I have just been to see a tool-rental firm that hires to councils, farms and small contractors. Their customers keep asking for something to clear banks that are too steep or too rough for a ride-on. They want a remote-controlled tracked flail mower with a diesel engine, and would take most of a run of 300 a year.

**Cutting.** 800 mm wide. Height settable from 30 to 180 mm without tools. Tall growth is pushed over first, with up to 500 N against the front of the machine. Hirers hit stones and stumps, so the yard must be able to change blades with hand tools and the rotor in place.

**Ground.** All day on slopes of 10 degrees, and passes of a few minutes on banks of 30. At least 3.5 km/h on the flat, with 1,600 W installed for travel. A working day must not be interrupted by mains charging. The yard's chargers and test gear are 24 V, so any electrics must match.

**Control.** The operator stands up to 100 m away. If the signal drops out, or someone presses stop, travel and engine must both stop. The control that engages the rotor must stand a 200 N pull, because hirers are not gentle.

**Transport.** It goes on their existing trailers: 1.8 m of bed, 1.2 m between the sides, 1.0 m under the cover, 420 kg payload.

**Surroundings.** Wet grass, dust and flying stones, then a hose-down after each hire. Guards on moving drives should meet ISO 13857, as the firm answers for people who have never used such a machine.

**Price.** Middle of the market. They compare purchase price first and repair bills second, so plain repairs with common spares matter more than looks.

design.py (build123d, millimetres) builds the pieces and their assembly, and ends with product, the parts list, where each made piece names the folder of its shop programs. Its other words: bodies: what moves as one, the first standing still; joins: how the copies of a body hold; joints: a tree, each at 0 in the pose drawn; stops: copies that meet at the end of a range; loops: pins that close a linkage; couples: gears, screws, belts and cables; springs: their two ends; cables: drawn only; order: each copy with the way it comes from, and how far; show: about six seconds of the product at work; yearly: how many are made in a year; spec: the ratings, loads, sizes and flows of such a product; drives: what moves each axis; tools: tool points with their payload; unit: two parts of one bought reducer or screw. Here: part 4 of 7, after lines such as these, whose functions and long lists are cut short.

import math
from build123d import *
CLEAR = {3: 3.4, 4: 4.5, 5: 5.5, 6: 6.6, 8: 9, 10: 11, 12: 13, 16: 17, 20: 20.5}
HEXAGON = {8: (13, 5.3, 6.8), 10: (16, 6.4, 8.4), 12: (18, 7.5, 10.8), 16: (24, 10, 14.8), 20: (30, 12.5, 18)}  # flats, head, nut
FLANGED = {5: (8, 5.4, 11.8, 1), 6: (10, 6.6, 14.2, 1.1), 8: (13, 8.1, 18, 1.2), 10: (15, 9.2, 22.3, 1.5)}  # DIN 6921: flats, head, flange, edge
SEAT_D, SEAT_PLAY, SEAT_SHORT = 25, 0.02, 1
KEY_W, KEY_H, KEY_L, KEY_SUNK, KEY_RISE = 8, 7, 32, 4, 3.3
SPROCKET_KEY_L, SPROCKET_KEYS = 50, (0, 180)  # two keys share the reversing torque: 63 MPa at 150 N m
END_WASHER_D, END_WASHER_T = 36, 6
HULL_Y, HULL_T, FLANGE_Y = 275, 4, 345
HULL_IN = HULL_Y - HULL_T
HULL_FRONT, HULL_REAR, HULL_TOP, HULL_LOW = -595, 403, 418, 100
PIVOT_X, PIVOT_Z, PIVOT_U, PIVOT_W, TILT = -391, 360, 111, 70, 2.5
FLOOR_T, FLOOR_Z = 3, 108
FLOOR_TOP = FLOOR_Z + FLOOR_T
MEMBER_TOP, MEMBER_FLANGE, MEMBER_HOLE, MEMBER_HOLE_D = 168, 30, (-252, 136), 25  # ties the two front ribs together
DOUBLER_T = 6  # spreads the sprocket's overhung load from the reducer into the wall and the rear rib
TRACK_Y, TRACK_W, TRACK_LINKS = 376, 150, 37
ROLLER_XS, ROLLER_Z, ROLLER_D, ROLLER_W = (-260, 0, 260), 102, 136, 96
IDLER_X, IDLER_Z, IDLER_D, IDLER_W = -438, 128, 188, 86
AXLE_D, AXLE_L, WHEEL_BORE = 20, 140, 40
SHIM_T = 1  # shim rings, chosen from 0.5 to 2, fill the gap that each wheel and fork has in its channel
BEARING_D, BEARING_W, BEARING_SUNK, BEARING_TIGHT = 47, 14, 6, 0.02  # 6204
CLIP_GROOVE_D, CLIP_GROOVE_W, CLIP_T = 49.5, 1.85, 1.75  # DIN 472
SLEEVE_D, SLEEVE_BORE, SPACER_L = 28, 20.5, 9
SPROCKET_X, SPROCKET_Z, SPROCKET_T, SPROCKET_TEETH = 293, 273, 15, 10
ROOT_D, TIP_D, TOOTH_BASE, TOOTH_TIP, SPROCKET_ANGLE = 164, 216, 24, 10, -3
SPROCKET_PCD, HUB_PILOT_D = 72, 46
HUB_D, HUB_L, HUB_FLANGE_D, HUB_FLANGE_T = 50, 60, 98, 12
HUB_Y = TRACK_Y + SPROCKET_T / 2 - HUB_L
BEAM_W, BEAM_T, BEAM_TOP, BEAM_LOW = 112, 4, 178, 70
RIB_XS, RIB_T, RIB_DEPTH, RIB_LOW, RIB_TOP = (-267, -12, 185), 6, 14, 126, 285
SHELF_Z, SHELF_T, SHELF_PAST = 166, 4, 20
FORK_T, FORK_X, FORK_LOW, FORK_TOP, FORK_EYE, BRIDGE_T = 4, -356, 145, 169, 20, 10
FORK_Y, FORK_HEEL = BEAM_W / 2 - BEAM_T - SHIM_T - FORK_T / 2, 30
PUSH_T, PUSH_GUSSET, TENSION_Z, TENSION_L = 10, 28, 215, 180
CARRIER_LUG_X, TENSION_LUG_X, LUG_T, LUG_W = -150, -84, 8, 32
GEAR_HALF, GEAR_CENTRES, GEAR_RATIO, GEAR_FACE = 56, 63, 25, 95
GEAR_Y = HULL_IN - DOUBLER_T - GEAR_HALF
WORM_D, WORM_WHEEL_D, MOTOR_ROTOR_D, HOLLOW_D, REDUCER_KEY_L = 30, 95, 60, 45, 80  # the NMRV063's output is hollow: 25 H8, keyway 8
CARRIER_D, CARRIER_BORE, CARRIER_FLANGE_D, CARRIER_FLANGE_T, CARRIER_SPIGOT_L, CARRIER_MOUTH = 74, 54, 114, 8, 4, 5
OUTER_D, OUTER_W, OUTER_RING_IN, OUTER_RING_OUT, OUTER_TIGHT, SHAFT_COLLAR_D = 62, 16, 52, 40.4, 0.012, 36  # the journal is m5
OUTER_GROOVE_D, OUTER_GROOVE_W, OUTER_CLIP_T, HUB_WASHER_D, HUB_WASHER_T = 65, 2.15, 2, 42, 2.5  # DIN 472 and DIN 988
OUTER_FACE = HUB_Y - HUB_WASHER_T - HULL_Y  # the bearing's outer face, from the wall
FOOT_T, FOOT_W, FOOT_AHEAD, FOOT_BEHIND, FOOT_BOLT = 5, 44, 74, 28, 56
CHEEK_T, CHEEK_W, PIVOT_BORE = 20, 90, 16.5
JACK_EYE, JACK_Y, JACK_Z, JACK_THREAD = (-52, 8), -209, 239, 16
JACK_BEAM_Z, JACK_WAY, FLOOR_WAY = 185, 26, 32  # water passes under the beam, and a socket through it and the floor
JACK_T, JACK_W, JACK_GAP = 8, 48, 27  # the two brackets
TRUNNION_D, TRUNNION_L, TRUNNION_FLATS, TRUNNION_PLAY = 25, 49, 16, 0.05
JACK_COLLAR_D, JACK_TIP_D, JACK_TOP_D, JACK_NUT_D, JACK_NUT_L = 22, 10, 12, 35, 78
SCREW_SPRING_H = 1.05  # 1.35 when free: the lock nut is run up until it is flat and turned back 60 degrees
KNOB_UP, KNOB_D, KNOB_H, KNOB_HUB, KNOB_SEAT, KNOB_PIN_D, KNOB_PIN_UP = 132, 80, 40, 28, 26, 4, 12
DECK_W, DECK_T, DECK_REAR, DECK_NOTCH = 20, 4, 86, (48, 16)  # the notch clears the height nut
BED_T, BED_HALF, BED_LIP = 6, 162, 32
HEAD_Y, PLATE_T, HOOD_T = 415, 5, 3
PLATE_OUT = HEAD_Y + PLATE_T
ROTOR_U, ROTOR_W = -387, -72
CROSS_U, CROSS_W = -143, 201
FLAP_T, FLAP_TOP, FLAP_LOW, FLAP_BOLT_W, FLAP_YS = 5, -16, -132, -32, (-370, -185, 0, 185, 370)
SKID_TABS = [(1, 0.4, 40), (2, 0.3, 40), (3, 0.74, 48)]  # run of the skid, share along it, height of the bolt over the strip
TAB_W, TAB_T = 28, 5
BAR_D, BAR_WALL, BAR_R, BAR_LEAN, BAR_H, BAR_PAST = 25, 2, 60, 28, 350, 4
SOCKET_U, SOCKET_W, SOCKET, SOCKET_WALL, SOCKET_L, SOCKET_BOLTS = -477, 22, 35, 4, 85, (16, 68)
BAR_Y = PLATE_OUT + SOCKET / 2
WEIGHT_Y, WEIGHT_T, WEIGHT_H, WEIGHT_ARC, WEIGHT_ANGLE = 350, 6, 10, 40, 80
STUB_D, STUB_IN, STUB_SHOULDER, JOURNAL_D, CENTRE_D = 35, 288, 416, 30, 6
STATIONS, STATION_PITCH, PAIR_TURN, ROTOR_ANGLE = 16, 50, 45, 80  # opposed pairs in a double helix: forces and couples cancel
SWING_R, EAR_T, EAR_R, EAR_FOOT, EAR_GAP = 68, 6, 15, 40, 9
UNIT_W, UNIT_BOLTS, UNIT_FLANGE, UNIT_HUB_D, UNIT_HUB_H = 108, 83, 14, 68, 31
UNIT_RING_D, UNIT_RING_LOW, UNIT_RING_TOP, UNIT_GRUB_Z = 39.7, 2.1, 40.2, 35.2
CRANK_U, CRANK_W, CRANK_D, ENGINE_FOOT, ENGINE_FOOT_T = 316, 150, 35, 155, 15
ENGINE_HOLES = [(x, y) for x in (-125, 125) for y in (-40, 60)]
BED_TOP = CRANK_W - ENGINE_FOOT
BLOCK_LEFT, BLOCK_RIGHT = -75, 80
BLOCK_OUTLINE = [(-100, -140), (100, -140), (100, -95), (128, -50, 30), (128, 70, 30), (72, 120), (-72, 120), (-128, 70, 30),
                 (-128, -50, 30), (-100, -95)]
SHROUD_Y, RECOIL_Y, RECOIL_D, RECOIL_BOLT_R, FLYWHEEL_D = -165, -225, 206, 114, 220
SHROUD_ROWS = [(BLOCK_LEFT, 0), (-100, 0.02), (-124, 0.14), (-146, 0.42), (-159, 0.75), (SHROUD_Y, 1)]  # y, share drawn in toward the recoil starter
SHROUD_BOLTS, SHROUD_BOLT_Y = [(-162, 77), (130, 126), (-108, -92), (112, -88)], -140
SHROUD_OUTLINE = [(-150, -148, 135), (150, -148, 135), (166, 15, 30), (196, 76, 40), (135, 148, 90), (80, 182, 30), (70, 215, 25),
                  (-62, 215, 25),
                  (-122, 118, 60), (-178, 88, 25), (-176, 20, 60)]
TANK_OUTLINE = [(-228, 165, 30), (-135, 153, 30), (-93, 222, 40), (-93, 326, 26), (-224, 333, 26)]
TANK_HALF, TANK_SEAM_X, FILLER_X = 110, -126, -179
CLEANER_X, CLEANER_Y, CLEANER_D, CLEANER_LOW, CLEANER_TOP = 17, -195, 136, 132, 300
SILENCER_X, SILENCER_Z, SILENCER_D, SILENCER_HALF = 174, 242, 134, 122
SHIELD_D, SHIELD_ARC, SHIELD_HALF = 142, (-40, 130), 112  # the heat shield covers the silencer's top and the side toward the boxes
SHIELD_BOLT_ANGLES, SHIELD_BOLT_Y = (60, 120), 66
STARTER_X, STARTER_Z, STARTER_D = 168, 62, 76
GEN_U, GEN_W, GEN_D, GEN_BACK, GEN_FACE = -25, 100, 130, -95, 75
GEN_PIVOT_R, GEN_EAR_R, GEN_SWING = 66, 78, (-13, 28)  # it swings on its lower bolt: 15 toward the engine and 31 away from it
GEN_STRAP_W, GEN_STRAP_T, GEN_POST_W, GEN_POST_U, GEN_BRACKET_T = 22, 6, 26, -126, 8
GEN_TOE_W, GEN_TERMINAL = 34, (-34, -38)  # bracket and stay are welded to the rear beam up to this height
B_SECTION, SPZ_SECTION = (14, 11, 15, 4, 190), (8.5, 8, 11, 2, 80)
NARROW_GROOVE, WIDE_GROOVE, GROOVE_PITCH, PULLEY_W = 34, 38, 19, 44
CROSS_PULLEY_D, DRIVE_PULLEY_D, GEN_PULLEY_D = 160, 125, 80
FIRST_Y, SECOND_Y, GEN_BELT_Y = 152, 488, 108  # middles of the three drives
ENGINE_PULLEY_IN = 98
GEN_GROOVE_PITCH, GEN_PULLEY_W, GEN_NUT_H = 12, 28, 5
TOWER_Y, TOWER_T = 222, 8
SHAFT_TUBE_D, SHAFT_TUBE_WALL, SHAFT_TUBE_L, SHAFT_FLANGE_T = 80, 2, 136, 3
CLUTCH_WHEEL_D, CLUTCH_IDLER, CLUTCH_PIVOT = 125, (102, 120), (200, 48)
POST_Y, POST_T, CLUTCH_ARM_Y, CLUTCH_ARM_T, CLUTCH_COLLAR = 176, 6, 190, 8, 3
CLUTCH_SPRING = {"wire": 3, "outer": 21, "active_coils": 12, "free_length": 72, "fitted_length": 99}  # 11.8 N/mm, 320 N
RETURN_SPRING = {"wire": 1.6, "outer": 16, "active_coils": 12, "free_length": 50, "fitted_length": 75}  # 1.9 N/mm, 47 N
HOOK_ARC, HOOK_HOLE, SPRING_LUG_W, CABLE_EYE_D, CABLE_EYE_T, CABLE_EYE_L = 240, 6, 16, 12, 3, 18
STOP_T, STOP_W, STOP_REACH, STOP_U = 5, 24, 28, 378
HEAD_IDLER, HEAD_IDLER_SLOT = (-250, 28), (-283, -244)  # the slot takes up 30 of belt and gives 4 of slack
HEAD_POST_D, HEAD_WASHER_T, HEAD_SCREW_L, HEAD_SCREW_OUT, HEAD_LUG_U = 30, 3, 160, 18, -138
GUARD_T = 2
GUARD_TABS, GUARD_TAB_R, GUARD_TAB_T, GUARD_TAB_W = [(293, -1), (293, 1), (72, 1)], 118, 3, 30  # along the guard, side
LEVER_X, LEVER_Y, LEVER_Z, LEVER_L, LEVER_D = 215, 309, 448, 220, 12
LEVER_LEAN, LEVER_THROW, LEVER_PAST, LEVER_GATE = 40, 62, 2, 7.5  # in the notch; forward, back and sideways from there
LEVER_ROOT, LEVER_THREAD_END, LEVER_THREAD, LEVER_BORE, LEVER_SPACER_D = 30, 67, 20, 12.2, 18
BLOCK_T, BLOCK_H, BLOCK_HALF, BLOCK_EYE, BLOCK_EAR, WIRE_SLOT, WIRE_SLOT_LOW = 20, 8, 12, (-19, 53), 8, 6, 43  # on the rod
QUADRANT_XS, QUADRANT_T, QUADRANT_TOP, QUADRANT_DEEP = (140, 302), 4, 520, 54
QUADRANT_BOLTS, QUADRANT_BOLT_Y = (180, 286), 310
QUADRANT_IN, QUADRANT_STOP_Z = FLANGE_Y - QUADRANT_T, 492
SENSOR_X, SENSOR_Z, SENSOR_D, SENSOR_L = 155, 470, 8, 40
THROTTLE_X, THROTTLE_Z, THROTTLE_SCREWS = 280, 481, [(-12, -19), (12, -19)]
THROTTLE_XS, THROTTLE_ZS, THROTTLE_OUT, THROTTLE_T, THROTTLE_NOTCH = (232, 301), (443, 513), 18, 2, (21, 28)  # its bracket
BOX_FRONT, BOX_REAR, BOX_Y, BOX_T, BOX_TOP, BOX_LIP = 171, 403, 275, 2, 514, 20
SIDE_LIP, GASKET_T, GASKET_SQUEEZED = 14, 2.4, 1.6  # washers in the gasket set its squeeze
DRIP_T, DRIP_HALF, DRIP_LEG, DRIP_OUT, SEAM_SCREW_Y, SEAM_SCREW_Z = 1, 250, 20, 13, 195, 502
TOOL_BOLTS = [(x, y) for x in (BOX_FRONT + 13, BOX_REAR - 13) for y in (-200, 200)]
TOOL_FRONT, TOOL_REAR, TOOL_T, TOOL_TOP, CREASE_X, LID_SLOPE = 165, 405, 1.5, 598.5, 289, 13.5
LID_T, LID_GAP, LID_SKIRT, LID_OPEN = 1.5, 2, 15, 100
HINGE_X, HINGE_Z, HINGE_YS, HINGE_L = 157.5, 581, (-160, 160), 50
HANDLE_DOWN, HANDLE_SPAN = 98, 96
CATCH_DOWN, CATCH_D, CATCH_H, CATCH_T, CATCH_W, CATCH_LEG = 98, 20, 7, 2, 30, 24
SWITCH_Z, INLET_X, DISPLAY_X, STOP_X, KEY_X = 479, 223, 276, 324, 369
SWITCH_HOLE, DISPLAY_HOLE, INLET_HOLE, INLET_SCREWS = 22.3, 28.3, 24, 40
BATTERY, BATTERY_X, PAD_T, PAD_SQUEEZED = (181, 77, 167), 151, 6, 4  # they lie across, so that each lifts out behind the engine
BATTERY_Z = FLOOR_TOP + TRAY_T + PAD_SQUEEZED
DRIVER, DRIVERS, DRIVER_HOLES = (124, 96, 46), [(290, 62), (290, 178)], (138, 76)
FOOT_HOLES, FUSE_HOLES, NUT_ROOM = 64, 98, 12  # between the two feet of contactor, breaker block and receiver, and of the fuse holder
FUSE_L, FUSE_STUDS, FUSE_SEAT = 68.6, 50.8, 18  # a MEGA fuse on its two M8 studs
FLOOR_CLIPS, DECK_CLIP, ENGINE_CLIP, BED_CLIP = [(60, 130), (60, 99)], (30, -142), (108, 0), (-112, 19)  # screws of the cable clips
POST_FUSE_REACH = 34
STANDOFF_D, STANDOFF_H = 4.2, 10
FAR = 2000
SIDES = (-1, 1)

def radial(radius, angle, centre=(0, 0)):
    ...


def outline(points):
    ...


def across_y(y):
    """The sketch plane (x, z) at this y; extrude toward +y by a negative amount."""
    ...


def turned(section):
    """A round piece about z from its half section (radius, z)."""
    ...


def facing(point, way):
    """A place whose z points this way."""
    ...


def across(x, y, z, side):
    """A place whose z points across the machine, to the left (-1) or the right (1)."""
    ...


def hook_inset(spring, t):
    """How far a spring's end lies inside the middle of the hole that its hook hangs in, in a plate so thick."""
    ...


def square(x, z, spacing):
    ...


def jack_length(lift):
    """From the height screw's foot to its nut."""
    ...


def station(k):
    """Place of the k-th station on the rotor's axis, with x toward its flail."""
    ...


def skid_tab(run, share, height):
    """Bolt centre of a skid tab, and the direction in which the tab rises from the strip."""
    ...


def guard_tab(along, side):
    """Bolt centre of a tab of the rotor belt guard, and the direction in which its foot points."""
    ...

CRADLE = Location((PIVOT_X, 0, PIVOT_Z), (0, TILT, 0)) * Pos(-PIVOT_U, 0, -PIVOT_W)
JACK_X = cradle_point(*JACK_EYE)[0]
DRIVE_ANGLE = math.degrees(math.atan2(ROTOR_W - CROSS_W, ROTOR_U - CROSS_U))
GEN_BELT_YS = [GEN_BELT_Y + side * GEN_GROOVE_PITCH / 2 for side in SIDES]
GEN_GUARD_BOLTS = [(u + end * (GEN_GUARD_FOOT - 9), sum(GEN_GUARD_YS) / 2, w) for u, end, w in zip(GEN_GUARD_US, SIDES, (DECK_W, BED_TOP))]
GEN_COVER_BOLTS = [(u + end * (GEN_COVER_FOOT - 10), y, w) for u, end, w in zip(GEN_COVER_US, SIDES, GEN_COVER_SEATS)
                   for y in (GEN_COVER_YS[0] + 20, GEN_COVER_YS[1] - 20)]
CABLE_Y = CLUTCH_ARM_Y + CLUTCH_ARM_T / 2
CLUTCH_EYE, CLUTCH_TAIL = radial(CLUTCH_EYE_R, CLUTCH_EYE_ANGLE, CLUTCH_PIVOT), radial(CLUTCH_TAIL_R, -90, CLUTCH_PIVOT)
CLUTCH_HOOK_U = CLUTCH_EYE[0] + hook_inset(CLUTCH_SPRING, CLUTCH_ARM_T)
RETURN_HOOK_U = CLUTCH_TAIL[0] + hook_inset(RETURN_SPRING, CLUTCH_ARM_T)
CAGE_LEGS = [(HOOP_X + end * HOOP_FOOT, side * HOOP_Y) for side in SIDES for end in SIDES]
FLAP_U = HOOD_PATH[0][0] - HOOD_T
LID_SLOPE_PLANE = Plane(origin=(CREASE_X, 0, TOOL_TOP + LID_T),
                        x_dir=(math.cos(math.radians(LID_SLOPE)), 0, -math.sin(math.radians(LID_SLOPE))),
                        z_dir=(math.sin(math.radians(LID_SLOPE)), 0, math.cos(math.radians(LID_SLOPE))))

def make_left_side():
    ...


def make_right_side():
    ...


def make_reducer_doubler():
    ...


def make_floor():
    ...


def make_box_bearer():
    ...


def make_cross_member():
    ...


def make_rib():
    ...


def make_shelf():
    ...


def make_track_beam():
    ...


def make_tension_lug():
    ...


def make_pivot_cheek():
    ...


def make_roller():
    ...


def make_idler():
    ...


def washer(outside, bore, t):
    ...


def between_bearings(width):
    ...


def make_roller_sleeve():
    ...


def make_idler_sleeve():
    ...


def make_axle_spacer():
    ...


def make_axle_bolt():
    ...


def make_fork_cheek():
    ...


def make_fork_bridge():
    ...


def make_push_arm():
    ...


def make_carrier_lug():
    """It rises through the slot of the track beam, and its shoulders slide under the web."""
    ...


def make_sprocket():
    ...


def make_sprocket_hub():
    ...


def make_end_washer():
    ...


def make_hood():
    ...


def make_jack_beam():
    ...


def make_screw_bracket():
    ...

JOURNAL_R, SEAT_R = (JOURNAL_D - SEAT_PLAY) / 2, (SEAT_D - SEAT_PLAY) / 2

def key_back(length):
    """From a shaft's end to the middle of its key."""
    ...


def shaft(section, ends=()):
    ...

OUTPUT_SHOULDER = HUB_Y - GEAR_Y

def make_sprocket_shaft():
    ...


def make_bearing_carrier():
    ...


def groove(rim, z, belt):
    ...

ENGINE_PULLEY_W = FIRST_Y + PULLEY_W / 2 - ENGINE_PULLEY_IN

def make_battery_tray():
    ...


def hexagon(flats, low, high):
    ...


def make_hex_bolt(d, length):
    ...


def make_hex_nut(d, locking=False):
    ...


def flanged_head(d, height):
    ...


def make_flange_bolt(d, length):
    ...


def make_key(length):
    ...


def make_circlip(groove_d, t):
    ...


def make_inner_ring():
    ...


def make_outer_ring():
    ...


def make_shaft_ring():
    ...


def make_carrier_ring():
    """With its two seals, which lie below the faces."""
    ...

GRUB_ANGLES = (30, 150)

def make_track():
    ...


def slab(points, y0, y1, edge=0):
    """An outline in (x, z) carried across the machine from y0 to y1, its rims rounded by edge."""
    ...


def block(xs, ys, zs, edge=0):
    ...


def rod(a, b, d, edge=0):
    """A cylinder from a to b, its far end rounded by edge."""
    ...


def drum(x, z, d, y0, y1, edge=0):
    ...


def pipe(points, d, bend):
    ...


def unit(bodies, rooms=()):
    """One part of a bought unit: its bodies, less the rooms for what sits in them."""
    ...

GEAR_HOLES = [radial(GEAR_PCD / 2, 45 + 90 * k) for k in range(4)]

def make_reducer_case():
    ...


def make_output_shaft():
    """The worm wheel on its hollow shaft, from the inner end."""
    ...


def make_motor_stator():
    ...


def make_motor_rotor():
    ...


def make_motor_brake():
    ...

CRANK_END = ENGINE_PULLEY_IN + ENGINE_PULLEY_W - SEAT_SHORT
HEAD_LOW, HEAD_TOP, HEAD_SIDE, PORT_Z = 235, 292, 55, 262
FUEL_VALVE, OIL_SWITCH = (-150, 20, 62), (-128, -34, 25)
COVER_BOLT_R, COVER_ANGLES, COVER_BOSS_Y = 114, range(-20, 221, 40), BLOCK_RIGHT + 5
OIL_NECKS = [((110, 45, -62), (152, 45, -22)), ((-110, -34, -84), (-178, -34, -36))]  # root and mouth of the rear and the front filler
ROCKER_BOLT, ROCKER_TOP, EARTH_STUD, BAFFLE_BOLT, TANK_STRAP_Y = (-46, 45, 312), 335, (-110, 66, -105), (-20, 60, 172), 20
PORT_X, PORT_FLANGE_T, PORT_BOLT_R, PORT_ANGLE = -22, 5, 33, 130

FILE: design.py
def make_engine_block():
    foot = ENGINE_FOOT_T - ENGINE_FOOT
    fins = [block((-74, 70), (-68, 52), (z, z + 3.5))
            for z in range(128, HEAD_LOW, 12)] + [block((-76, 74), (-68, HEAD_SIDE - 2), (z, z + 3.5))
                                                  for z in range(HEAD_LOW + 6, HEAD_TOP - 4, 11)]
    cover = [body for angle in COVER_ANGLES for body in (drum(*radial(COVER_BOLT_R, angle), 20, 70, COVER_BOSS_Y, 2),
                                                         Rot(0, -angle, 0) * block((36, COVER_BOLT_R), (70, BLOCK_RIGHT + 4), (-2.5, 2.5)))]
    return unit([slab(BLOCK_OUTLINE, BLOCK_LEFT, BLOCK_RIGHT), slab(SHROUD_OUTLINE, BLOCK_LEFT, BLOCK_LEFT + 3),
                 block((-142, 142), (-58, 78), (-ENGINE_FOOT, foot)), drum(0, 0, 84, 0, 92, 6), *cover,
                 block((-58, 56), (BLOCK_LEFT, 44), (110, HEAD_LOW)), *fins, block((-48, 66), (40, 60), (130, 214), 5),
                 *[rod((-80, y, 100), (-80, y, HEAD_TOP), 13) for y in (-44, 44)],
                 block((-146, -70), (TANK_STRAP_Y - 12, TANK_STRAP_Y + 12), (ROCKER_TOP - 0.5, ROCKER_TOP + 3)),
                 block((-68, 66), (BLOCK_LEFT, HEAD_SIDE), (HEAD_LOW, HEAD_TOP)), block((-84, -8), (-45, 45), (HEAD_TOP - 12, ROCKER_TOP), 10),
                 block((TANK_OUTLINE[3][0], -60), (-30, 30), (250, 300)), rod((22, 8, 280), (34, 8, 345), 20, 4),
                 block((-158, -100), (-12, 52), (-10, FUEL_VALVE[2]), 6), rod((-120, 30, 50), (-120, 30, 128), 26, 4),
                 *[rod(*neck, 26) for neck in OIL_NECKS], rod((-90, *EARTH_STUD[1:]), EARTH_STUD, 8),
                 pipe([(-120, 30, 120), (-120, 30, 142), (-88, 64, 150), (-84, 64, 312), (28, 64, 316), (30, 8, 326)], 6, 12)],
                [drum(0, 0, 150, -45, 45), drum(0, 0, CRANK_D + 0.1, -FAR, FAR), drum(*ENGINE_CLIP, 5, BLOCK_RIGHT - 12, FAR),
                 block((4, 58), (58.5, 62), (140, 204)),
                 *[rod((x, y, -FAR), (x, y, foot), CLEAR[10]) for x, y in ENGINE_HOLES]])


def make_crankshaft():
    neck, wheel = CRANK_D / 2, FLYWHEEL_D / 2
    return shaft([(neck, -140), (neck, -118), (wheel, -118), (wheel, BLOCK_LEFT - 6), (neck, BLOCK_LEFT - 6), (neck, -44.8), (70, -44.8),
                  (70, 44.8), (neck, 44.8), (neck, ENGINE_PULLEY_IN),
                  (SEAT_R, ENGINE_PULLEY_IN), (SEAT_R, CRANK_END - 1), (SEAT_R - 1, CRANK_END)], [(CRANK_END, 1)])


def make_fan_shroud():
    rim = outline(SHROUD_OUTLINE).outer_wire()
    points = [rim.position_at(k / 48) for k in range(48)]
    with BuildPart() as pressing:
        for y, share in SHROUD_ROWS:
            with BuildSketch(across_y(y)):
                with BuildLine():
                    add(Edge.make_spline([p + (p.normalized() * (RECOIL_BOLT_R + 10) - p) * share for p in points], periodic=True,
                                         parameters=list(range(49))))
                make_face()
        loft()
    return unit([pressing.part, *[drum(x, z, 24, BLOCK_LEFT - 8, SHROUD_BOLT_Y) for x, z in SHROUD_BOLTS]],
                [drum(0, 0, FLYWHEEL_D + 10, 0, -142),
                 rod((CLEANER_X, CLEANER_Y, CLEANER_LOW - 3), (CLEANER_X, CLEANER_Y, FAR), CLEANER_D + 14),
                 *[drum(x, z, 22, SHROUD_BOLT_Y, -FAR) for x, z in SHROUD_BOLTS]])


RECOIL_BOLTS = [radial(RECOIL_BOLT_R, 46 + 90 * k) for k in range(4)]
ROPE_EYE, GRIP_MIDDLE = (-120, -198, 38), (-137, -198, 70)


def make_recoil_starter():
    r, deep = RECOIL_D / 2, SHROUD_Y - RECOIL_Y
    drum_section = [(0, 0), (r + 8, 0), (r + 8, 2), (r, 2), (r - 2, deep - 3, 12), (52, deep), (50, deep - 1.5), (0, deep - 1.5)]
    vents = [across(0, SHROUD_Y, 0, -1) * Rot(0, 0, angle) * block((r - 6, r + 3), (-2.5, 2.5), (z, z + 16))
             for angle in (*range(54, 127, 6), *range(234, 307, 6)) for z in (8, 28)]
    return unit([across(0, SHROUD_Y, 0, -1) * turned(drum_section), *[drum(x, z, 20, SHROUD_Y, SHROUD_Y - 2) for x, z in RECOIL_BOLTS],
                 rod((-84, ROPE_EYE[1], -30), ROPE_EYE, 26, 4)], vents)


def make_starter_grip():
    x, y, z = GRIP_MIDDLE
    return unit([facing(GRIP_MIDDLE, (32, 0, 17)) * turned([(0, -35), (10, -35, 5), (12, 0), (10, 35, 5), (0, 35)]),
                 rod(ROPE_EYE, GRIP_MIDDLE, 16)], [rod((-84, y, -30), ROPE_EYE, 26)])


def make_cover_screw():
    return flanged_head(6, FLANGED[6][1])


def make_oil_cap():
    return unit([rod((0, 0, 0), (0, 0, 8), 26, 2), block((-3, 3), (-12, 12), (4, 22), 2)])


def make_fuel_tank():
    with BuildPart() as seam:
        with BuildSketch(Plane.YZ.offset(TANK_SEAM_X)):
            with Locations((0, 248)):
                RectangleRounded(2 * TANK_HALF + 10, 172, 24)
        extrude(amount=2.5, both=True)
    return unit([slab(TANK_OUTLINE, -TANK_HALF, TANK_HALF, 20), seam.part, rod((FILLER_X, 0, 320), (FILLER_X, 0, 346), 46)])


def make_decompression_lever():
    return unit([pipe([(-66, -20, 335), (-66, -20, 343), (-112, -20, 346)], 5, 4), rod((-106, -20, 345.6), (-128, -20, 347), 11, 4)])


def make_filler_cap():
    grips = [rod((*radial(32, angle, (FILLER_X, 0)), 346), (*radial(32, angle, (FILLER_X, 0)), 380), 6) for angle in range(0, 360, 30)]
    return unit([rod((FILLER_X, 0, 346), (FILLER_X, 0, 369), 62, 4)], grips)


def make_fuel_valve():
    x, y, z = FUEL_VALVE
    return unit([rod((x + 8, y - 20, z), (x + 8, y - 20, z + 42), 20, 3),
                 pipe([(x + 8, y - 20, z + 36), (x + 8, y - 20, z + 58), (x - 28, y - 50, z + 66), (x - 28, y - 50, z + 104)], 11, 14),
                 rod((x - 28, y - 50, z + 104), (x - 28, y - 50, z + 80), 20, 3),  # the fuel cock and its lever
                 block((x - 32, x - 24), (y - 64, y - 58), (z + 66, z + 92), 1.5)],
                [slab(TANK_OUTLINE, -TANK_HALF, TANK_HALF)])


def make_oil_switch():
    return unit([hexagon(22, 0, 10), rod((0, 0, 8), (0, 0, 30), 18, 4)])


def make_air_cleaner():
    r, low, top = CLEANER_D / 2, CLEANER_LOW, CLEANER_TOP
    section = [(0, low), (r - 3, low, 8), (r - 3, 222), (r + 1, 223), (r + 1, 231), (r, 232), (r, top, 8), (25, top), (25, 328),
               (63, 328, 6), (65, 366), (68, 367), (68, 371), (60, 372),
               (42, 386, 20), (0, 386)]
    clips = [Pos(CLEANER_X, CLEANER_Y) * Rot(0, 0, angle) * block((r - 6, r + 5), (-6, 6), zs, 2)
             for angle, zs in ((-125, (150, 228)), (-20, (150, 228)), (0, (336, 370)), (180, (336, 370)))]
    return unit([Pos(CLEANER_X, CLEANER_Y) * turned(section), *clips, drum(CLEANER_X, PORT_Z, 48, CLEANER_Y, BLOCK_LEFT)])


SILENCER = across(SILENCER_X, 0, SILENCER_Z, -1)
SHIELD_BOLTS = [SILENCER * Rot(0, 0, angle) * facing((SHIELD_D / 2, 0, side * SHIELD_BOLT_Y), (1, 0, 0))
                for angle in SHIELD_BOLT_ANGLES for side in SIDES]


def make_silencer():
    r, half = SILENCER_D / 2, SILENCER_HALF
    end = [(r, half - 6, 4), (r - 10, half - 6), (r - 13, half), (r - 20, half), (r - 23, half - 4)]
    section = [(0, 4 - half)] + [(p[0], -p[1], *p[2:])
                                 for p in end[::-1]] + end + [(36, half - 4), (33, half + 2), (20, half + 2), (20, half + 16),
                                                              (17, half + 16), (17, half - 30), (0, half - 30)]
    flange = slab([(*radial(reach, PORT_ANGLE + 90 * k, (PORT_X, PORT_Z)), edge) for k, (reach, edge) in enumerate([(50, 10), (34, 24)] * 2)],
                  HEAD_SIDE, HEAD_SIDE + PORT_FLANGE_T)
    stay = block((66, SILENCER_X - 40), (20, 50), (279, 283))
    collar = rod((SILENCER_X - 100, 90, PORT_Z - 6), (SILENCER_X - 50, 90, PORT_Z - 9), 50)
    return unit([SILENCER * turned(section), flange, stay, collar, *[place * rod((0, 0, -8), (0, 0, -0.9), 10) for place in SHIELD_BOLTS],
                 pipe([(PORT_X, HEAD_SIDE + 1, PORT_Z), (PORT_X, 90, PORT_Z), (SILENCER_X - 40, 90, PORT_Z - 10)], 44, 26)], [SILENCER * shield_sheet()])


def shield_sheet():
    with BuildPart() as sheet:
        with BuildSketch(Plane.XZ.rotated((0, 0, SHIELD_ARC[0]))):
            with Locations((SHIELD_D / 2, 0)):
                Rectangle(1, 2 * SHIELD_HALF, align=(Align.MAX, Align.CENTER))
        revolve(axis=Axis.Z, revolution_arc=SHIELD_ARC[1] - SHIELD_ARC[0])
    return sheet.part


def make_silencer_shield():
    slots = [Rot(0, 0, angle) * block((SILENCER_D / 2, SHIELD_D), (-5, 5), (z - 14, z + 14)) for angle in range(40, 121, 20)
             for z in range(-88, 89, 44)]
    return unit([SILENCER * unit([shield_sheet()], slots)])


SOLENOID = (STARTER_X - 8, STARTER_Z + 52)


def make_starter_motor():
    return unit([drum(STARTER_X, STARTER_Z, STARTER_D, BLOCK_LEFT + 3, 62, 8), drum(STARTER_X, STARTER_Z, 30, 0, 70, 4),
                 *[drum(STARTER_X, STARTER_Z, STARTER_D + 3, y, y + 6) for y in (-34, 40)],
                 drum(*SOLENOID, 42, BLOCK_LEFT + 3, 30, 4), drum(*SOLENOID, 8, 0, 44),
                 *[drum(*radial(27, angle, (STARTER_X, STARTER_Z)), 9, 0, 66) for angle in (110, 290)]])


def make_terminal_boot():
    return unit([drum(*SOLENOID, 20, 30, 52, 5)], [drum(*SOLENOID, 8, 0, 44)])


# ---------------------------------------------------------------- bought generator, about its shaft
GEN_EAR_T, GEN_EARTH = 14, (44, 66, -58)
GEN_EARS = [(z, y, y - math.copysign(GEN_EAR_T, y))  # z, outer and inner y
            for z, y in ((-GEN_PIVOT_R, GEN_FACE), (GEN_EAR_R, GEN_FACE - GEN_STRAP_T), (-GEN_PIVOT_R, GEN_BACK))]


def make_generator_body():
    ears = [slab([(-26, 0.5 * z), (-9, z + math.copysign(11, z), 8), (9, z + math.copysign(11, z), 8), (26, 0.5 * z)],
                 *ys) for z, *ys in GEN_EARS]
    vents = [across(0, GEN_BACK, 0, 1) * Rot(0, 0, angle) * block((GEN_D / 2 - 5, GEN_D), (-4, 4), (z, z + 26))
             for angle in range(0, 360, 20) for z in (14, 118)]
    return unit([drum(0, 0, GEN_D, GEN_FACE, GEN_BACK, 10), *ears, drum(*GEN_TERMINAL, 8, GEN_BACK + 2, GEN_BACK - 12),
                 rod((10, *GEN_EARTH[1:]), GEN_EARTH, 8)],
                [*vents, drum(0, 0, 92, -40.2, 40.2), drum(0, 0, 17.1, -70, FAR),
                 *[drum(0, z, 8, *ys) for z, *ys in GEN_EARS]])


def make_generator_rotor():
    rim, back, face = GEN_PULLEY_D / 2 + SPZ_SECTION[3], GEN_BELT_Y - GEN_PULLEY_W / 2, GEN_BELT_Y + GEN_PULLEY_W / 2
    return shaft([(8.5, -68), (8.5, -40), (45, -40), (45, 40), (8.5, 40), (8.5, back), (rim, back),
                  *[point for y in GEN_BELT_YS for point in groove(rim, y, SPZ_SECTION)], (rim, face),
                  (12, face), (12, face + GEN_NUT_H)])


# ---------------------------------------------------------------- bought knobs and fittings
def make_star_knob():
    with BuildPart() as knob:
        with BuildSketch(Plane.XY.offset(KNOB_SEAT)) as star:
            Circle(KNOB_D / 2)
            with PolarLocations(KNOB_D / 2 + 3, 7):
                Circle(11, mode=Mode.SUBTRACT)
            fillet(star.vertices(), 4)
        extrude(amount=KNOB_H - KNOB_SEAT)
        fillet(knob.edges().group_by(Axis.Z)[-1], 3)
        add(washer(KNOB_HUB, JACK_TOP_D, KNOB_SEAT + 1))
        add(rod((-KNOB_D, 0, KNOB_PIN_UP), (KNOB_D, 0, KNOB_PIN_UP), KNOB_PIN_D), mode=Mode.SUBTRACT)
    return knob.part


def make_lever_knob():
    return turned([(LEVER_D / 2, 0), (8.5, 0), (14, 56, 6), (0, 58), (0, LEVER_THREAD + 2), (LEVER_D / 2, LEVER_THREAD + 2)])


def make_throttle_housing():
    return unit([slab([(-20, -27, 7), (20, -27, 7), (20, 0, 7), (-20, 0, 7)], 0, 4), drum(0, 0, 29, 0, 12),
                 rod((0, 6, -6), (-34, 6, -6), 10), drum(0, 0, 8, 0, 22), drum(0, 0, 14, 20.1, 23, 1)],
                [drum(x, z, CLEAR[5], -1, 5) for x, z in THROTTLE_SCREWS])


def make_throttle_lever():
    return unit([drum(0, 0, 29, 12.1, 20, 2), Rot(0, 25, 0) * slab([(-6, 0), (6, 0), (4, 40), (7, 76, 5), (-7, 76, 5), (-4, 40)], 13, 19)],
                [drum(0, 0, 8.1, 0, 30)])

def make_magnet_aerial():
    return turned([(0, 0), (32, 0), (32, 8, 3), (12, 13), (7, 26), (3, 28), (3, 68), (5.5, 70), (5.5, 96, 3), (0, 96)])


HINGE_R, HINGE_LEAF = 5, 2.5


def make_hinge_base():
    """About the hinge's pin, whose head sets the friction; the lug under the middle knuckle stops the lid."""
    wall, leaf = TOOL_FRONT - HINGE_X, TOOL_FRONT - LID_GAP - LID_T - HINGE_X - HINGE_LEAF
    stop = [radial(reach, LID_OPEN + 90, radial(leaf, LID_OPEN)) for reach in (4, 14)]
    middle = HINGE_L / 5
    return unit([unit([slab([(wall - HINGE_LEAF - 1, -22), (wall, -22), (wall, 0), (wall - HINGE_LEAF - 1, 0)], -HINGE_L / 2, HINGE_L / 2),
                       drum(0, 0, 2 * HINGE_R, -HINGE_L / 2, HINGE_L / 2),
                       slab([*stop, (stop[1][0], -6), (wall, -14), (wall, -4)], -middle, middle)],
                      [drum(0, 0, 2 * HINGE_R + 0.6, -middle - 0.2, middle + 0.2)]),
                 drum(0, 0, 5, -HINGE_L / 2, HINGE_L / 2), drum(0, 0, 8, 0.5 - HINGE_L / 2, -HINGE_L / 2 - 3, 1)])


def make_hinge_leaf():
    skirt, middle = TOOL_FRONT - LID_GAP - LID_T - HINGE_X, HINGE_L / 5
    return unit([drum(0, 0, 2 * HINGE_R, -middle, middle),
                 slab([(skirt - HINGE_LEAF, 0), (skirt, 0), (skirt, 16), (skirt - HINGE_LEAF, 16)], -middle, middle)],
                [drum(0, 0, 5.1, -FAR, FAR)])


def make_lid_handle():
    half = HANDLE_SPAN / 2
    return unit([pipe([(0, -half, 0), (0, -half, 24), (0, half, 24), (0, half, 0)], 9, 12)],
                [rod((0, y, 0), (0, y, 10), 4) for y in (-half, half)])


def make_lid_catch():
    return turned([(CLEAR[4] / 2, 0), (CATCH_D / 2, 0), (CATCH_D / 2, CATCH_H), (4.5, CATCH_H), (4.5, CATCH_H / 2), (CLEAR[4] / 2, CATCH_H / 2)])


def make_box_gasket():
    length, width = BOX_REAR - BOX_FRONT, 2 * (BOX_Y - BOX_T)
    with BuildPart() as gasket:
        with BuildSketch():
            with Locations(((BOX_FRONT + BOX_REAR) / 2, 0)):
                Rectangle(length - 4 * BOX_T, width - 3)
                Rectangle(length - 2 * BOX_LIP - 4, width - 2 * SIDE_LIP, mode=Mode.SUBTRACT)
            with Locations(*TOOL_BOLTS):
                Circle(6.2, mode=Mode.SUBTRACT)
        extrude(amount=GASKET_T)
    return gasket.part


def mat(sizes):
    """It lies on a wall that faces +x."""
    with BuildPart() as pad:
        Box(*sizes, align=(Align.MIN, Align.CENTER, Align.CENTER))
    return pad.part


# ---------------------------------------------------------------- bought electrics
BREAKER_XS = (-4, 6, 16)
POLE_X, POLE_Y, POLE_Z = 78, 22, BATTERY[2] - 4


def make_battery():
    length, width, height = BATTERY
    case = unit([block((-length / 2, length / 2), (-width / 2, width / 2), (0, height), 2)],
                [block((x - 16, x + 16), (POLE_Y - 14, width), (height - 14, height)) for x in (-POLE_X, POLE_X)])
    return unit([case, *[rod((x, POLE_Y, height - 16), (x, POLE_Y, POLE_Z), 12) for x in (-POLE_X, POLE_X)]],
                [rod((x, POLE_Y, POLE_Z - 11), (x, POLE_Y, height), 5) for x in (-POLE_X, POLE_X)])


def make_battery_pad():
    return block((4 - BATTERY[1], BATTERY[1] - 4), (-BATTERY[0] / 2, BATTERY[0] / 2), (0, PAD_T))


def make_motor_driver():
    length, width, height = DRIVER
    fins = [block((-length, length), (y - 3, y + 3), (height - 12, height)) for y in range(-20, 41, 10)]
    terminals = block((-50, 50), (-width / 2, 18 - width / 2), (0, height + 8))
    return unit([block((-length / 2, length / 2), (-width / 2, width / 2), (0, height)),
                 block((-length / 2 - 13, length / 2 + 13), (-width / 2, width / 2), (0, 3)), terminals],
                [*fins, *[rod((a * DRIVER_HOLES[0] / 2, b * DRIVER_HOLES[1] / 2, 0), (a * DRIVER_HOLES[0] / 2, b * DRIVER_HOLES[1] / 2, 3),
                              CLEAR[4]) for a in SIDES for b in SIDES]])


def footed(bodies, spacing=FOOT_HOLES):
    """A part on a base with two screw holes."""
    half = spacing / 2
    return unit([block((-half - 6, half + 6), (-12, 12), (0, 3)), *bodies], [rod((x, 0, 0), (x, 0, 3), CLEAR[4]) for x in (-half, half)])


def make_contactor():
    return footed([rod((0, 0, 0), (0, 0, 52), 44, 3), *[rod((x, 0, 40), (x, 0, 64), 8) for x in (-12, 12)]])


def make_fuse_holder():
    studs, half = [side * FUSE_STUDS / 2 for side in SIDES], FUSE_L / 2
    fuse = [block((-half, half), (-8, 8), (FUSE_SEAT - 1, FUSE_SEAT + 1)), block((-14.5, 14.5), (-9.5, 9.5), (FUSE_SEAT - 2, FUSE_SEAT + 8), 1)]
    return footed([block((-half - 5, half + 5), (-16, 16), (0, FUSE_SEAT), 2), *fuse, *[rod((x, 0, 10), (x, 0, 34), 8) for x in studs],
                   *[Pos(x, 0) * hexagon(HEXAGON[8][0], FUSE_SEAT + 5, FUSE_SEAT + 12) for x in studs]], FUSE_HOLES)


def make_breaker_block():
    return footed([block((-25, 25), (-14, 14), (0, 16), 2), rod((-18, 0, 10), (-18, 0, 26), 5),
                   *[block((x - 3, x + 3), (-10, 10), (10, 36), 1) for x in BREAKER_XS]])


def make_starter_fuse():
    """Its bar is bolted on the battery's pole; the fuse and its stud lie under a cap, along +y."""
    return unit([block((-9, 9), (-8, POST_FUSE_REACH), (0, 3)), block((-13, 13), (POST_FUSE_REACH - 16, POST_FUSE_REACH + 14), (-6, 30), 3)],
                [rod((0, 0, 0), (0, 0, 3), CLEAR[5])])


def make_clutch_sensor():
    """Its face at z = 0."""
    return turned([(0, -SENSOR_L), (SENSOR_D / 2, -SENSOR_L), (SENSOR_D / 2, 0, 0.5), (0, 0)])


def make_receiver():
    return footed([block((-25, 25), (-16, 16), (0, 16), 2)])


def make_starter_relay():
    return unit([block((-14, 14), (-14, 14), (0, 28), 1), block((-28, 0), (-8, 8), (0, 3))], [rod((-22, 0, 0), (-22, 0, 3), CLEAR[4])])


def make_grommet(hole_d, bore, lip, panel):
    hole, inner = hole_d / 2, bore / 2
    return turned([(inner, -panel - lip), (hole + lip, -panel - lip, lip / 2), (hole + lip, -panel), (hole, -panel), (hole, 0),
                   (hole + lip, 0), (hole + lip, lip, lip / 2), (inner, lip)])


def make_charging_inlet():
    with BuildPart() as inlet:
        with BuildSketch():
            RectangleRounded(31, 27, 3)
            SlotOverall(INLET_SCREWS + 10, 12)
        extrude(amount=3)
        add(rod((0, 0, 0), (0, 0, -22), INLET_HOLE - 0.4))
        with BuildSketch(Plane.XY.offset(3)):  # the plug's shell, and three sunken contacts that no finger reaches
            Circle(9.7)
            Circle(7.9, mode=Mode.SUBTRACT)
            with Locations((-4, 0), (4, 0), (0, -4)):
                Circle(1.3)
        extrude(amount=-14, mode=Mode.SUBTRACT)
        with Locations(*[(side * INLET_SCREWS / 2, 0, 3) for side in SIDES]):
            Hole(CLEAR[3] / 2, 3)
    return inlet.part


def make_inlet_cap():
    return unit([block((-15, 15), (-12, 12), (3, 6), 1), block((-5, 5), (-16, 0), (4, 6))])


def panel_body(d, depth, bezel, rim):
    return [(0, -depth), (d / 2 - 1, -depth), (d / 2 - 1, -16), (d / 2, -15), (d / 2, 0), (bezel / 2, 0), (bezel / 2, rim, 1.5)]


def make_display_body():
    return turned(panel_body(28, 36, 36, 5) + [(11, 5), (11, 4), (12, 4), (12, 2), (0, 2)])


def make_display_window():
    return turned([(0, 2), (12, 2), (12, 4), (11, 4), (11, 5), (0, 5.5)])


def make_stop_body():
    return turned(panel_body(22, 42, 28, 7) + [(7.1, 7), (7.1, -8), (0, -8)])


def make_stop_head():
    return turned([(0, -3), (7, -3), (7, 12), (16, 12), (16, 23, 4), (0, 25)])


def make_key_body():
    return turned(panel_body(22, 42, 32, 7) + [(8.1, 7), (8.1, -12), (0, -12)])


def make_ignition_key():
    with BuildPart() as key:
        add(rod((0, 0, -12), (0, 0, 8), 16))
        add(block((-1, 1), (-4, 4), (0, 16)))
        add(block((-3, 3), (-11, 11), (12, 32), 2.5))
        with Locations((0, -17, 26)):  # the spare key hangs on its ring
            Torus(10, 1, rotation=(0, 90, 0))
        add(block((-12, 12), (-48, -25), (23, 29), 2.5))
    return key.part


# ---------------------------------------------------------------- where the copies stand
FLIP = Rot(180, 0, 0)


def above(place, z):
    return place * Pos(0, 0, z)


def below(place, z):
    """A place on the far face of a joint, pointing the other way."""
    return place * Pos(0, 0, z) * FLIP


def on_cradle(u, y, w, side):
    return CRADLE * across(u, y, w, side)


def along_cradle(u, y, w):
    """A place whose z points to the cradle's rear."""
    return CRADLE * Pos(u, y, w) * Rot(0, 90, 0)


def key_seat(length, angle=0):
    """The floor of a keyway, from the outer face of its hub."""
    return Rot(0, 0, angle) * Plane(origin=(SEAT_D / 2 - KEY_SUNK, 0, -SEAT_SHORT - key_back(length)), x_dir=(0, 0, 1), z_dir=(1, 0, 0)).location


ROLLERS = [across(x, side * TRACK_Y, ROLLER_Z, side) for side in SIDES for x in ROLLER_XS]
IDLERS = [across(IDLER_X, side * TRACK_Y, IDLER_Z, side) for side in SIDES]
WHEELS = ROLLERS + IDLERS
BEARING_FACES = [above(wheel * turn, width / 2 - BEARING_SUNK) for wheels, width in ((ROLLERS, ROLLER_W), (IDLERS, IDLER_W))
                 for wheel in wheels for turn in (Pos(), FLIP)]
FORK_FACES = [above(idler * turn, FORK_Y + FORK_T / 2) for idler in IDLERS for turn in (Pos(), FLIP)]
TENSIONERS = [facing((CARRIER_LUG_X, side * TRACK_Y, TENSION_Z), (1, 0, 0)) for side in SIDES]
TENSION_LUGS = [above(place, TENSION_LUG_X - CARRIER_LUG_X) for place in TENSIONERS]
GEARMOTORS = [Pos(SPROCKET_X, side * GEAR_Y, SPROCKET_Z) for side in SIDES]
HUBS = [across(SPROCKET_X, side * HUB_Y, SPROCKET_Z, side) * Rot(0, 0, -side * SPROCKET_ANGLE) for side in SIDES]
CARRIERS = [across(SPROCKET_X, side * HULL_Y, SPROCKET_Z, side) for side in SIDES]
SPROCKET_SHAFTS = [above(hub, -OUTPUT_SHOULDER) for hub in HUBS]
CAGE_BOLTS = [Pos(x - FOOT_BOLT, y, HULL_TOP) for x, y in CAGE_LEGS]

PIVOTS = [on_cradle(PIVOT_U, side * (HULL_IN - CHEEK_T), PIVOT_W, -side) for side in SIDES]
JACK = Pos(JACK_X, JACK_Y, JACK_Z)
JACK_EYES = [across(JACK_X, JACK_Y, JACK_Z + z, -1) for z in (0, jack_length(0))]
JACK_WASHER = below(JACK, -TRUNNION_FLATS / 2 - SCREW_SPRING_H)
KNOB = above(JACK, KNOB_UP)
SOCKETS = CRADLE * Pos(SOCKET_U, 0, SOCKET_W) * Rot(0, -BAR_LEAN, 0)
BAR_SLACK = (SOCKET - 2 * SOCKET_WALL - BAR_D) / 2
BAR = SOCKETS * Pos(-BAR_SLACK, 0, 0) * Rot(0, 0, 90)
BAR_BOLTS = [SOCKETS * facing((0, side * BAR_Y, z), (1, 0, 0)) for side in SIDES for z in SOCKET_BOLTS]
SKID_EYES = [CRADLE * Pos(skid_tab(*tab)[0][0], side * (PLATE_OUT + TAB_T / 2), skid_tab(*tab)[0][1]) * Rot(0, -skid_tab(*tab)[1], 0)
             for tab in SKID_TABS for side in SIDES]
SKID_BOLTS = [on_cradle(skid_tab(*tab)[0][0], side * HEAD_Y, skid_tab(*tab)[0][1], -side) for side in SIDES for tab in SKID_TABS]

ROTOR = on_cradle(ROTOR_U, 0, ROTOR_W, 1)
FLAILS = [ROTOR * station(k) * Pos(SWING_R, 0, 0) for k in range(STATIONS)]
# Every head faces the middle of the rotor, so each bolt draws out inside the hood
FLAIL_BOLTS = [flail * (FLIP if 2 * k >= STATIONS else Pos()) for k, flail in enumerate(FLAILS)]
WEIGHTS = [above(ROTOR * turn, WEIGHT_Y) * Rot(0, 0, WEIGHT_ANGLE) for turn in (FLIP, Pos())]
BEARING_UNITS = [on_cradle(ROTOR_U, -PLATE_OUT, ROTOR_W, -1), on_cradle(ROTOR_U, PLATE_OUT, ROTOR_W, 1),
                 on_cradle(CROSS_U, TOWER_Y + TOWER_T, CROSS_W, 1), on_cradle(CROSS_U, PLATE_OUT + GUARD_T, CROSS_W, 1)]
UNIT_CORNERS = [place * Pos(x, y) for place in BEARING_UNITS for x, y in square(0, 0, UNIT_BOLTS)]
CROSS_GRIPS = [TOWER_T] * 4 + [GUARD_T + PLATE_T + SHAFT_FLANGE_T] * 4
GRUBS = [place * facing((*radial(JOURNAL_R + 6, angle), UNIT_GRUB_Z), (*radial(1, angle), 0)) for place in BEARING_UNITS
         for angle in GRUB_ANGLES]

ENGINE = CRADLE * Pos(CRANK_U, 0, CRANK_W)
GENERATOR = CRADLE * Pos(GEN_U, 0, GEN_W)
GEN_FEET = [GENERATOR * across(0, outer, z, math.copysign(1, outer)) for z, outer, _ in GEN_EARS]
ENGINE_FEET = [ENGINE * Pos(x, y, -ENGINE_FOOT) for x, y in ENGINE_HOLES]
ENGINE_PULLEY = on_cradle(CRANK_U, ENGINE_PULLEY_IN, CRANK_W, 1)
CROSS_PULLEY = on_cradle(CROSS_U, FIRST_Y + PULLEY_W / 2, CROSS_W, -1)
DRIVE_PULLEYS = [on_cradle(u, SECOND_Y - PULLEY_W / 2, w, 1) for u, w in ((CROSS_U, CROSS_W), (ROTOR_U, ROTOR_W))]
SHAFT_ENDS = [*[above(hub, HUB_L) for hub in HUBS], above(ENGINE_PULLEY, ENGINE_PULLEY_W),
              *[above(place, PULLEY_W) for place in (CROSS_PULLEY, *DRIVE_PULLEYS)]]
SPROCKET_KEY_SEATS = [end * key_seat(SPROCKET_KEY_L, angle) for end in SHAFT_ENDS[:2] for angle in SPROCKET_KEYS]
KEY_SEATS = [end * key_seat(KEY_L) for end in SHAFT_ENDS[2:]]
JOCKEYS = [on_cradle(u, y - PULLEY_W / 2, w, 1) for (u, w), y in ((CLUTCH_IDLER, FIRST_Y), (HEAD_IDLER, SECOND_Y))]
CLUTCH = on_cradle(CLUTCH_PIVOT[0], POST_Y + POST_T, CLUTCH_PIVOT[1], 1)
CLUTCH_HUB = above(CLUTCH, CLUTCH_COLLAR)
CLUTCH_HOOK = along_cradle(CLUTCH_HOOK_U, CABLE_Y, CLUTCH_EYE[1])
RETURN_HOOK = along_cradle(RETURN_HOOK_U, CABLE_Y, CLUTCH_TAIL[1])
CABLE_EYE = above(CLUTCH_HOOK, CLUTCH_SPRING["fitted_length"] + hook_inset(CLUTCH_SPRING, CABLE_EYE_T))
SPRING_LUG = CRADLE * Pos(RETURN_HOOK_U + RETURN_SPRING["fitted_length"] + hook_inset(RETURN_SPRING, STOP_T), CABLE_Y, BED_TOP)
LOCK_NUTS = [above(JACK_WASHER, 2), below(CLUTCH, -POST_T), above(JOCKEYS[0], CLUTCH_ARM_Y + CLUTCH_ARM_T - FIRST_Y + PULLEY_W / 2),
             above(JOCKEYS[1], PULLEY_W)]
HEAD_SCREW = CRADLE * facing((HEAD_LUG_U, PLATE_OUT + HEAD_SCREW_OUT, HEAD_IDLER[1]), (1, 0, 0))
ROTOR_GUARD = CRADLE * Pos(CROSS_U, 0, CROSS_W) * Rot(0, -DRIVE_ANGLE, 0)
GUARD_EYES = [CRADLE * Pos(guard_tab(*tab)[0][0], PLATE_OUT, guard_tab(*tab)[0][1]) * Rot(0, -guard_tab(*tab)[1], 0) for tab in GUARD_TABS]
CABLE_STOPS = [on_cradle(STOP_U, CABLE_Y - STOP_REACH, CLUTCH_EYE[1], 1),
               across(QUADRANT_XS[0] + STOP_T / 2, QUADRANT_IN, QUADRANT_STOP_Z, -1)]
ADJUSTERS = [stop * facing((0, 0, STOP_REACH), (out, 0, 0)) for stop, out in zip(CABLE_STOPS, (1, -1))]
GUARD_NUTS = [eye * across(0, -PLATE_T, 0, -1) for eye in GUARD_EYES]
QUADRANT_NUTS = [Pos(x, QUADRANT_BOLT_Y, HULL_TOP + QUADRANT_T) for x in QUADRANT_BOLTS]
FLAP_BOLTS = [CRADLE * facing((FLAP_U, y, FLAP_BOLT_W), (-1, 0, 0)) for y in FLAP_YS]
MEMBER_X = RIB_XS[0] + FLOOR_T / 2
CLIPS = [*[Pos(x, y, FLOOR_TOP) * Rot(0, 0, -90) for x, y in FLOOR_CLIPS], CRADLE * Pos(*DECK_CLIP, DECK_W) * Rot(0, 0, 90),
         ENGINE * across(ENGINE_CLIP[0], BLOCK_RIGHT, ENGINE_CLIP[1], 1) * Rot(0, 0, 180),
         CRADLE * Pos(CRANK_U, 0, BED_TOP) * facing((-BED_HALF, *BED_CLIP), (-1, 0, 0))]
COVER_FEET = [CRADLE * Pos(u, y, w) for u, y, w in GEN_COVER_BOLTS]
GUARD_FEET = [CRADLE * Pos(u, y, w) for u, y, w in GEN_GUARD_BOLTS]
ENGINE_SCREWS = [*[across(x, y, z, -1) for spots, y in ((SHROUD_BOLTS, SHROUD_BOLT_Y), (RECOIL_BOLTS, SHROUD_Y - 2)) for x, z in spots],
                 *[across(x, COVER_BOSS_Y, z, 1) for x, z in (radial(COVER_BOLT_R, angle) for angle in COVER_ANGLES)],
                 *[across(x, HEAD_SIDE + PORT_FLANGE_T, z, 1)
                   for x, z in (radial(side * PORT_BOLT_R, PORT_ANGLE, (PORT_X, PORT_Z)) for side in SIDES)],
                 *SHIELD_BOLTS, across(*ROCKER_BOLT, 1), across(*BAFFLE_BOLT, 1), Pos(ROCKER_BOLT[0], 0, ROCKER_TOP),
                 *[Pos(x, TANK_STRAP_Y, ROCKER_TOP + 3) for x in (-138, -78)]]
POLES = {name: (BATTERY_X + a * (BATTERY[1] / 2 + POLE_Y), b * POLE_X, BATTERY_Z + POLE_Z)
         for name, a, b in (("24 V", -1, 1), ("front link", -1, -1), ("rear link", 1, -1), ("minus", 1, 1))}
STARTER_FUSE = Pos(*POLES["24 V"])

LEVER = Pos(LEVER_X, LEVER_Y, LEVER_Z) * Rot(0, LEVER_LEAN, 0)
LEVER_PIVOT = across(LEVER_X, LEVER_Y, LEVER_Z, -1)
LEVER_ROD = LEVER * Rot(-LEVER_GATE, 0, 0)
NIPPLE = LEVER_ROD * across(BLOCK_EYE[0], 0, BLOCK_EYE[1], -1) * Rot(0, 0, LEVER_LEAN + 6)
SENSOR = facing((SENSOR_X, LEVER_Y, SENSOR_Z), (1, 0, 0))
THROTTLE = Pos(THROTTLE_X, FLANGE_Y + THROTTLE_OUT, THROTTLE_Z)
SEAM_SCREWS = [facing((BOX_FRONT - DRIP_T, side * SEAM_SCREW_Y, SEAM_SCREW_Z), (-1, 0, 0)) for side in SIDES]
INLET, DISPLAY, STOP_BUTTON, KEY_SWITCH = [across(x, -BOX_Y, SWITCH_Z, -1) for x in (INLET_X, DISPLAY_X, STOP_X, KEY_X)]
HANDLE = LID_SLOPE_PLANE.location * Pos(HANDLE_DOWN, 0, 0)
HINGES = [Pos(HINGE_X, y, HINGE_Z) for y in HINGE_YS]
BOARD_Z = HULL_TOP + STANDOFF_H


def copies(piece, places):
    return [place * piece for place in places]


if __name__ == "__main__":
    assembly = Compound(children=[
        Location() * make_floor(),  # Floor-1
        Location() * make_left_side(),  # Left side-1
        Location() * make_right_side(),  # Right side-1
        Location() * make_box_bearer(),  # Box bearer-1
        Pos(MEMBER_X, 0, 0) * make_cross_member(),  # Cross member-1
        *copies(make_reducer_doubler(), [Pos(0, side * (HULL_IN - DOUBLER_T / 2), 0) for side in SIDES]),  # Reducer doubler
        facing((MEMBER_X, *MEMBER_HOLE), (1, 0, 0)) * make_grommet(MEMBER_HOLE_D, 19, 3, FLOOR_T),  # Hull grommet-1
        *copies(make_rib(), [Pos(x, side * HULL_Y, 0) * Rot(0, 0, 90 - 90 * side) for side in SIDES for x in RIB_XS]),  # Rib
        *copies(make_shelf(), [Pos(0, side * HULL_Y, SHELF_Z + SHELF_T / 2) * Rot(90 - 90 * side, 0, 0) for side in SIDES]),  # Shelf
        *copies(make_track_beam(), [Pos(0, side * TRACK_Y, 0) for side in SIDES]),  # Track beam
        *copies(make_tension_lug(), [Pos(TENSION_LUG_X, side * TRACK_Y, BEAM_TOP) for side in SIDES]),  # Tension lug
        *copies(make_pivot_cheek(), [Pos(PIVOT_X, side * (HULL_IN - CHEEK_T / 2), PIVOT_Z) for side in SIDES]),  # Pivot cheek
        Pos(JACK_X, 0, JACK_BEAM_Z) * make_jack_beam(),  # Jack beam-1
        *copies(make_screw_bracket(), [JACK * Pos(0, side * (JACK_GAP + JACK_T) / 2) for side in SIDES]),  # Screw bracket
        Pos(BATTERY_X, 0, FLOOR_TOP) * make_battery_tray(),  # Battery tray-1

        *copies(make_roller(), ROLLERS),  # Roller
        *copies(make_idler(), IDLERS),  # Idler
        *copies(make_inner_ring(), [above(face, -BEARING_W) for face in BEARING_FACES]),  # Inner ring
        *copies(make_outer_ring(), [above(face, -BEARING_W) for face in BEARING_FACES]),  # Outer ring
        *copies(make_circlip(CLIP_GROOVE_D, CLIP_T), BEARING_FACES),  # Circlip
        *copies(make_axle_spacer(), BEARING_FACES),  # Axle spacer
        *copies(washer(SLEEVE_D, AXLE_D, SHIM_T), [*[above(face, SPACER_L) for face in BEARING_FACES], *FORK_FACES]),  # Axle shim
        *copies(make_roller_sleeve(), [above(wheel, -between_bearings(ROLLER_W) / 2) for wheel in ROLLERS]),  # Roller sleeve
        *copies(make_idler_sleeve(), [above(wheel, -between_bearings(IDLER_W) / 2) for wheel in IDLERS]),  # Idler sleeve
        *copies(make_axle_bolt(), [above(wheel, BEAM_W / 2) for wheel in WHEELS]),  # Axle bolt
        *copies(make_hex_nut(AXLE_D, locking=True), [below(wheel, -BEAM_W / 2) for wheel in WHEELS]),  # Axle nut
        *copies(make_fork_cheek(), [Pos(0, side * TRACK_Y + cheek * FORK_Y, 0) for side in SIDES for cheek in SIDES]),  # Fork cheek
        *copies(make_fork_bridge(), [Pos(0, side * TRACK_Y, 0) for side in SIDES]),  # Fork bridge
        *copies(make_push_arm(), [Pos(0, side * TRACK_Y, 0) for side in SIDES]),  # Push arm
        *copies(make_carrier_lug(), [Pos(CARRIER_LUG_X, side * TRACK_Y, 0) for side in SIDES]),  # Carrier lug

        *copies(make_hex_bolt(12, TENSION_L), [above(place, LUG_T / 2) for place in TENSION_LUGS]),  # Tension screw
        *copies(make_hex_nut(12), [above(place * turn, LUG_T / 2) for place in (*TENSIONERS, HEAD_SCREW) for turn in (Pos(), FLIP)]),  # Tension nut
        *copies(make_hex_nut(12), [below(place, -LUG_T / 2) for place in TENSION_LUGS]),  # Lug nut

        *copies(make_reducer_case(), GEARMOTORS),  # Reducer case
        *copies(make_motor_stator(), GEARMOTORS),  # Motor stator
        *copies(make_motor_rotor(), GEARMOTORS),  # Motor rotor
        *copies(make_motor_brake(), GEARMOTORS),  # Motor brake
        *copies(make_output_shaft(), [above(place, -GEAR_HALF) for place in SPROCKET_SHAFTS]),  # Output shaft
        *copies(make_bearing_carrier(), CARRIERS),  # Bearing carrier
        *copies(make_flange_bolt(8, 30), [place * Pos(x, y, CARRIER_FLANGE_T) for place in CARRIERS for x, y in GEAR_HOLES]),  # Reducer bolt
        *copies(make_sprocket_shaft(), SPROCKET_SHAFTS),  # Sprocket shaft
        *copies(make_key(REDUCER_KEY_L), [above(place, SEAT_SHORT + key_back(REDUCER_KEY_L)) * key_seat(REDUCER_KEY_L) for place in SPROCKET_SHAFTS]),  # Reducer key
        *copies(make_shaft_ring(), [above(place, OUTER_FACE - OUTER_W / 2) for place in CARRIERS]),  # Shaft ring
        *copies(make_carrier_ring(), [above(place, OUTER_FACE - OUTER_W / 2) for place in CARRIERS]),  # Carrier ring
        *copies(make_circlip(OUTER_GROOVE_D, OUTER_CLIP_T), [above(place, OUTER_FACE) for place in CARRIERS]),  # Carrier circlip
        *copies(washer(HUB_WASHER_D, JOURNAL_D + 0.1, HUB_WASHER_T), [above(place, OUTER_FACE) for place in CARRIERS]),  # Hub washer
        *copies(make_sprocket_hub(), HUBS),  # Sprocket hub
        *copies(make_sprocket(), [above(hub, HUB_L - SPROCKET_T / 2) for hub in HUBS]),  # Sprocket
        *copies(make_flange_bolt(10, 25), [hub * Pos(*radial(SPROCKET_PCD / 2, 90 * k), HUB_L) for hub in HUBS for k in range(4)]),  # Sprocket bolt
        *copies(make_key(SPROCKET_KEY_L), SPROCKET_KEY_SEATS),  # Sprocket key
        *copies(make_key(KEY_L), KEY_SEATS),  # Key
        *copies(make_end_washer(), SHAFT_ENDS),  # End washer
        *copies(make_flange_bolt(10, 25), [above(end, END_WASHER_T) for end in SHAFT_ENDS]),  # End bolt
        *copies(make_track(), [across(0, side * TRACK_Y, 0, -1) for side in SIDES]),  # Track

        CRADLE * make_hood(),  # Hood-1
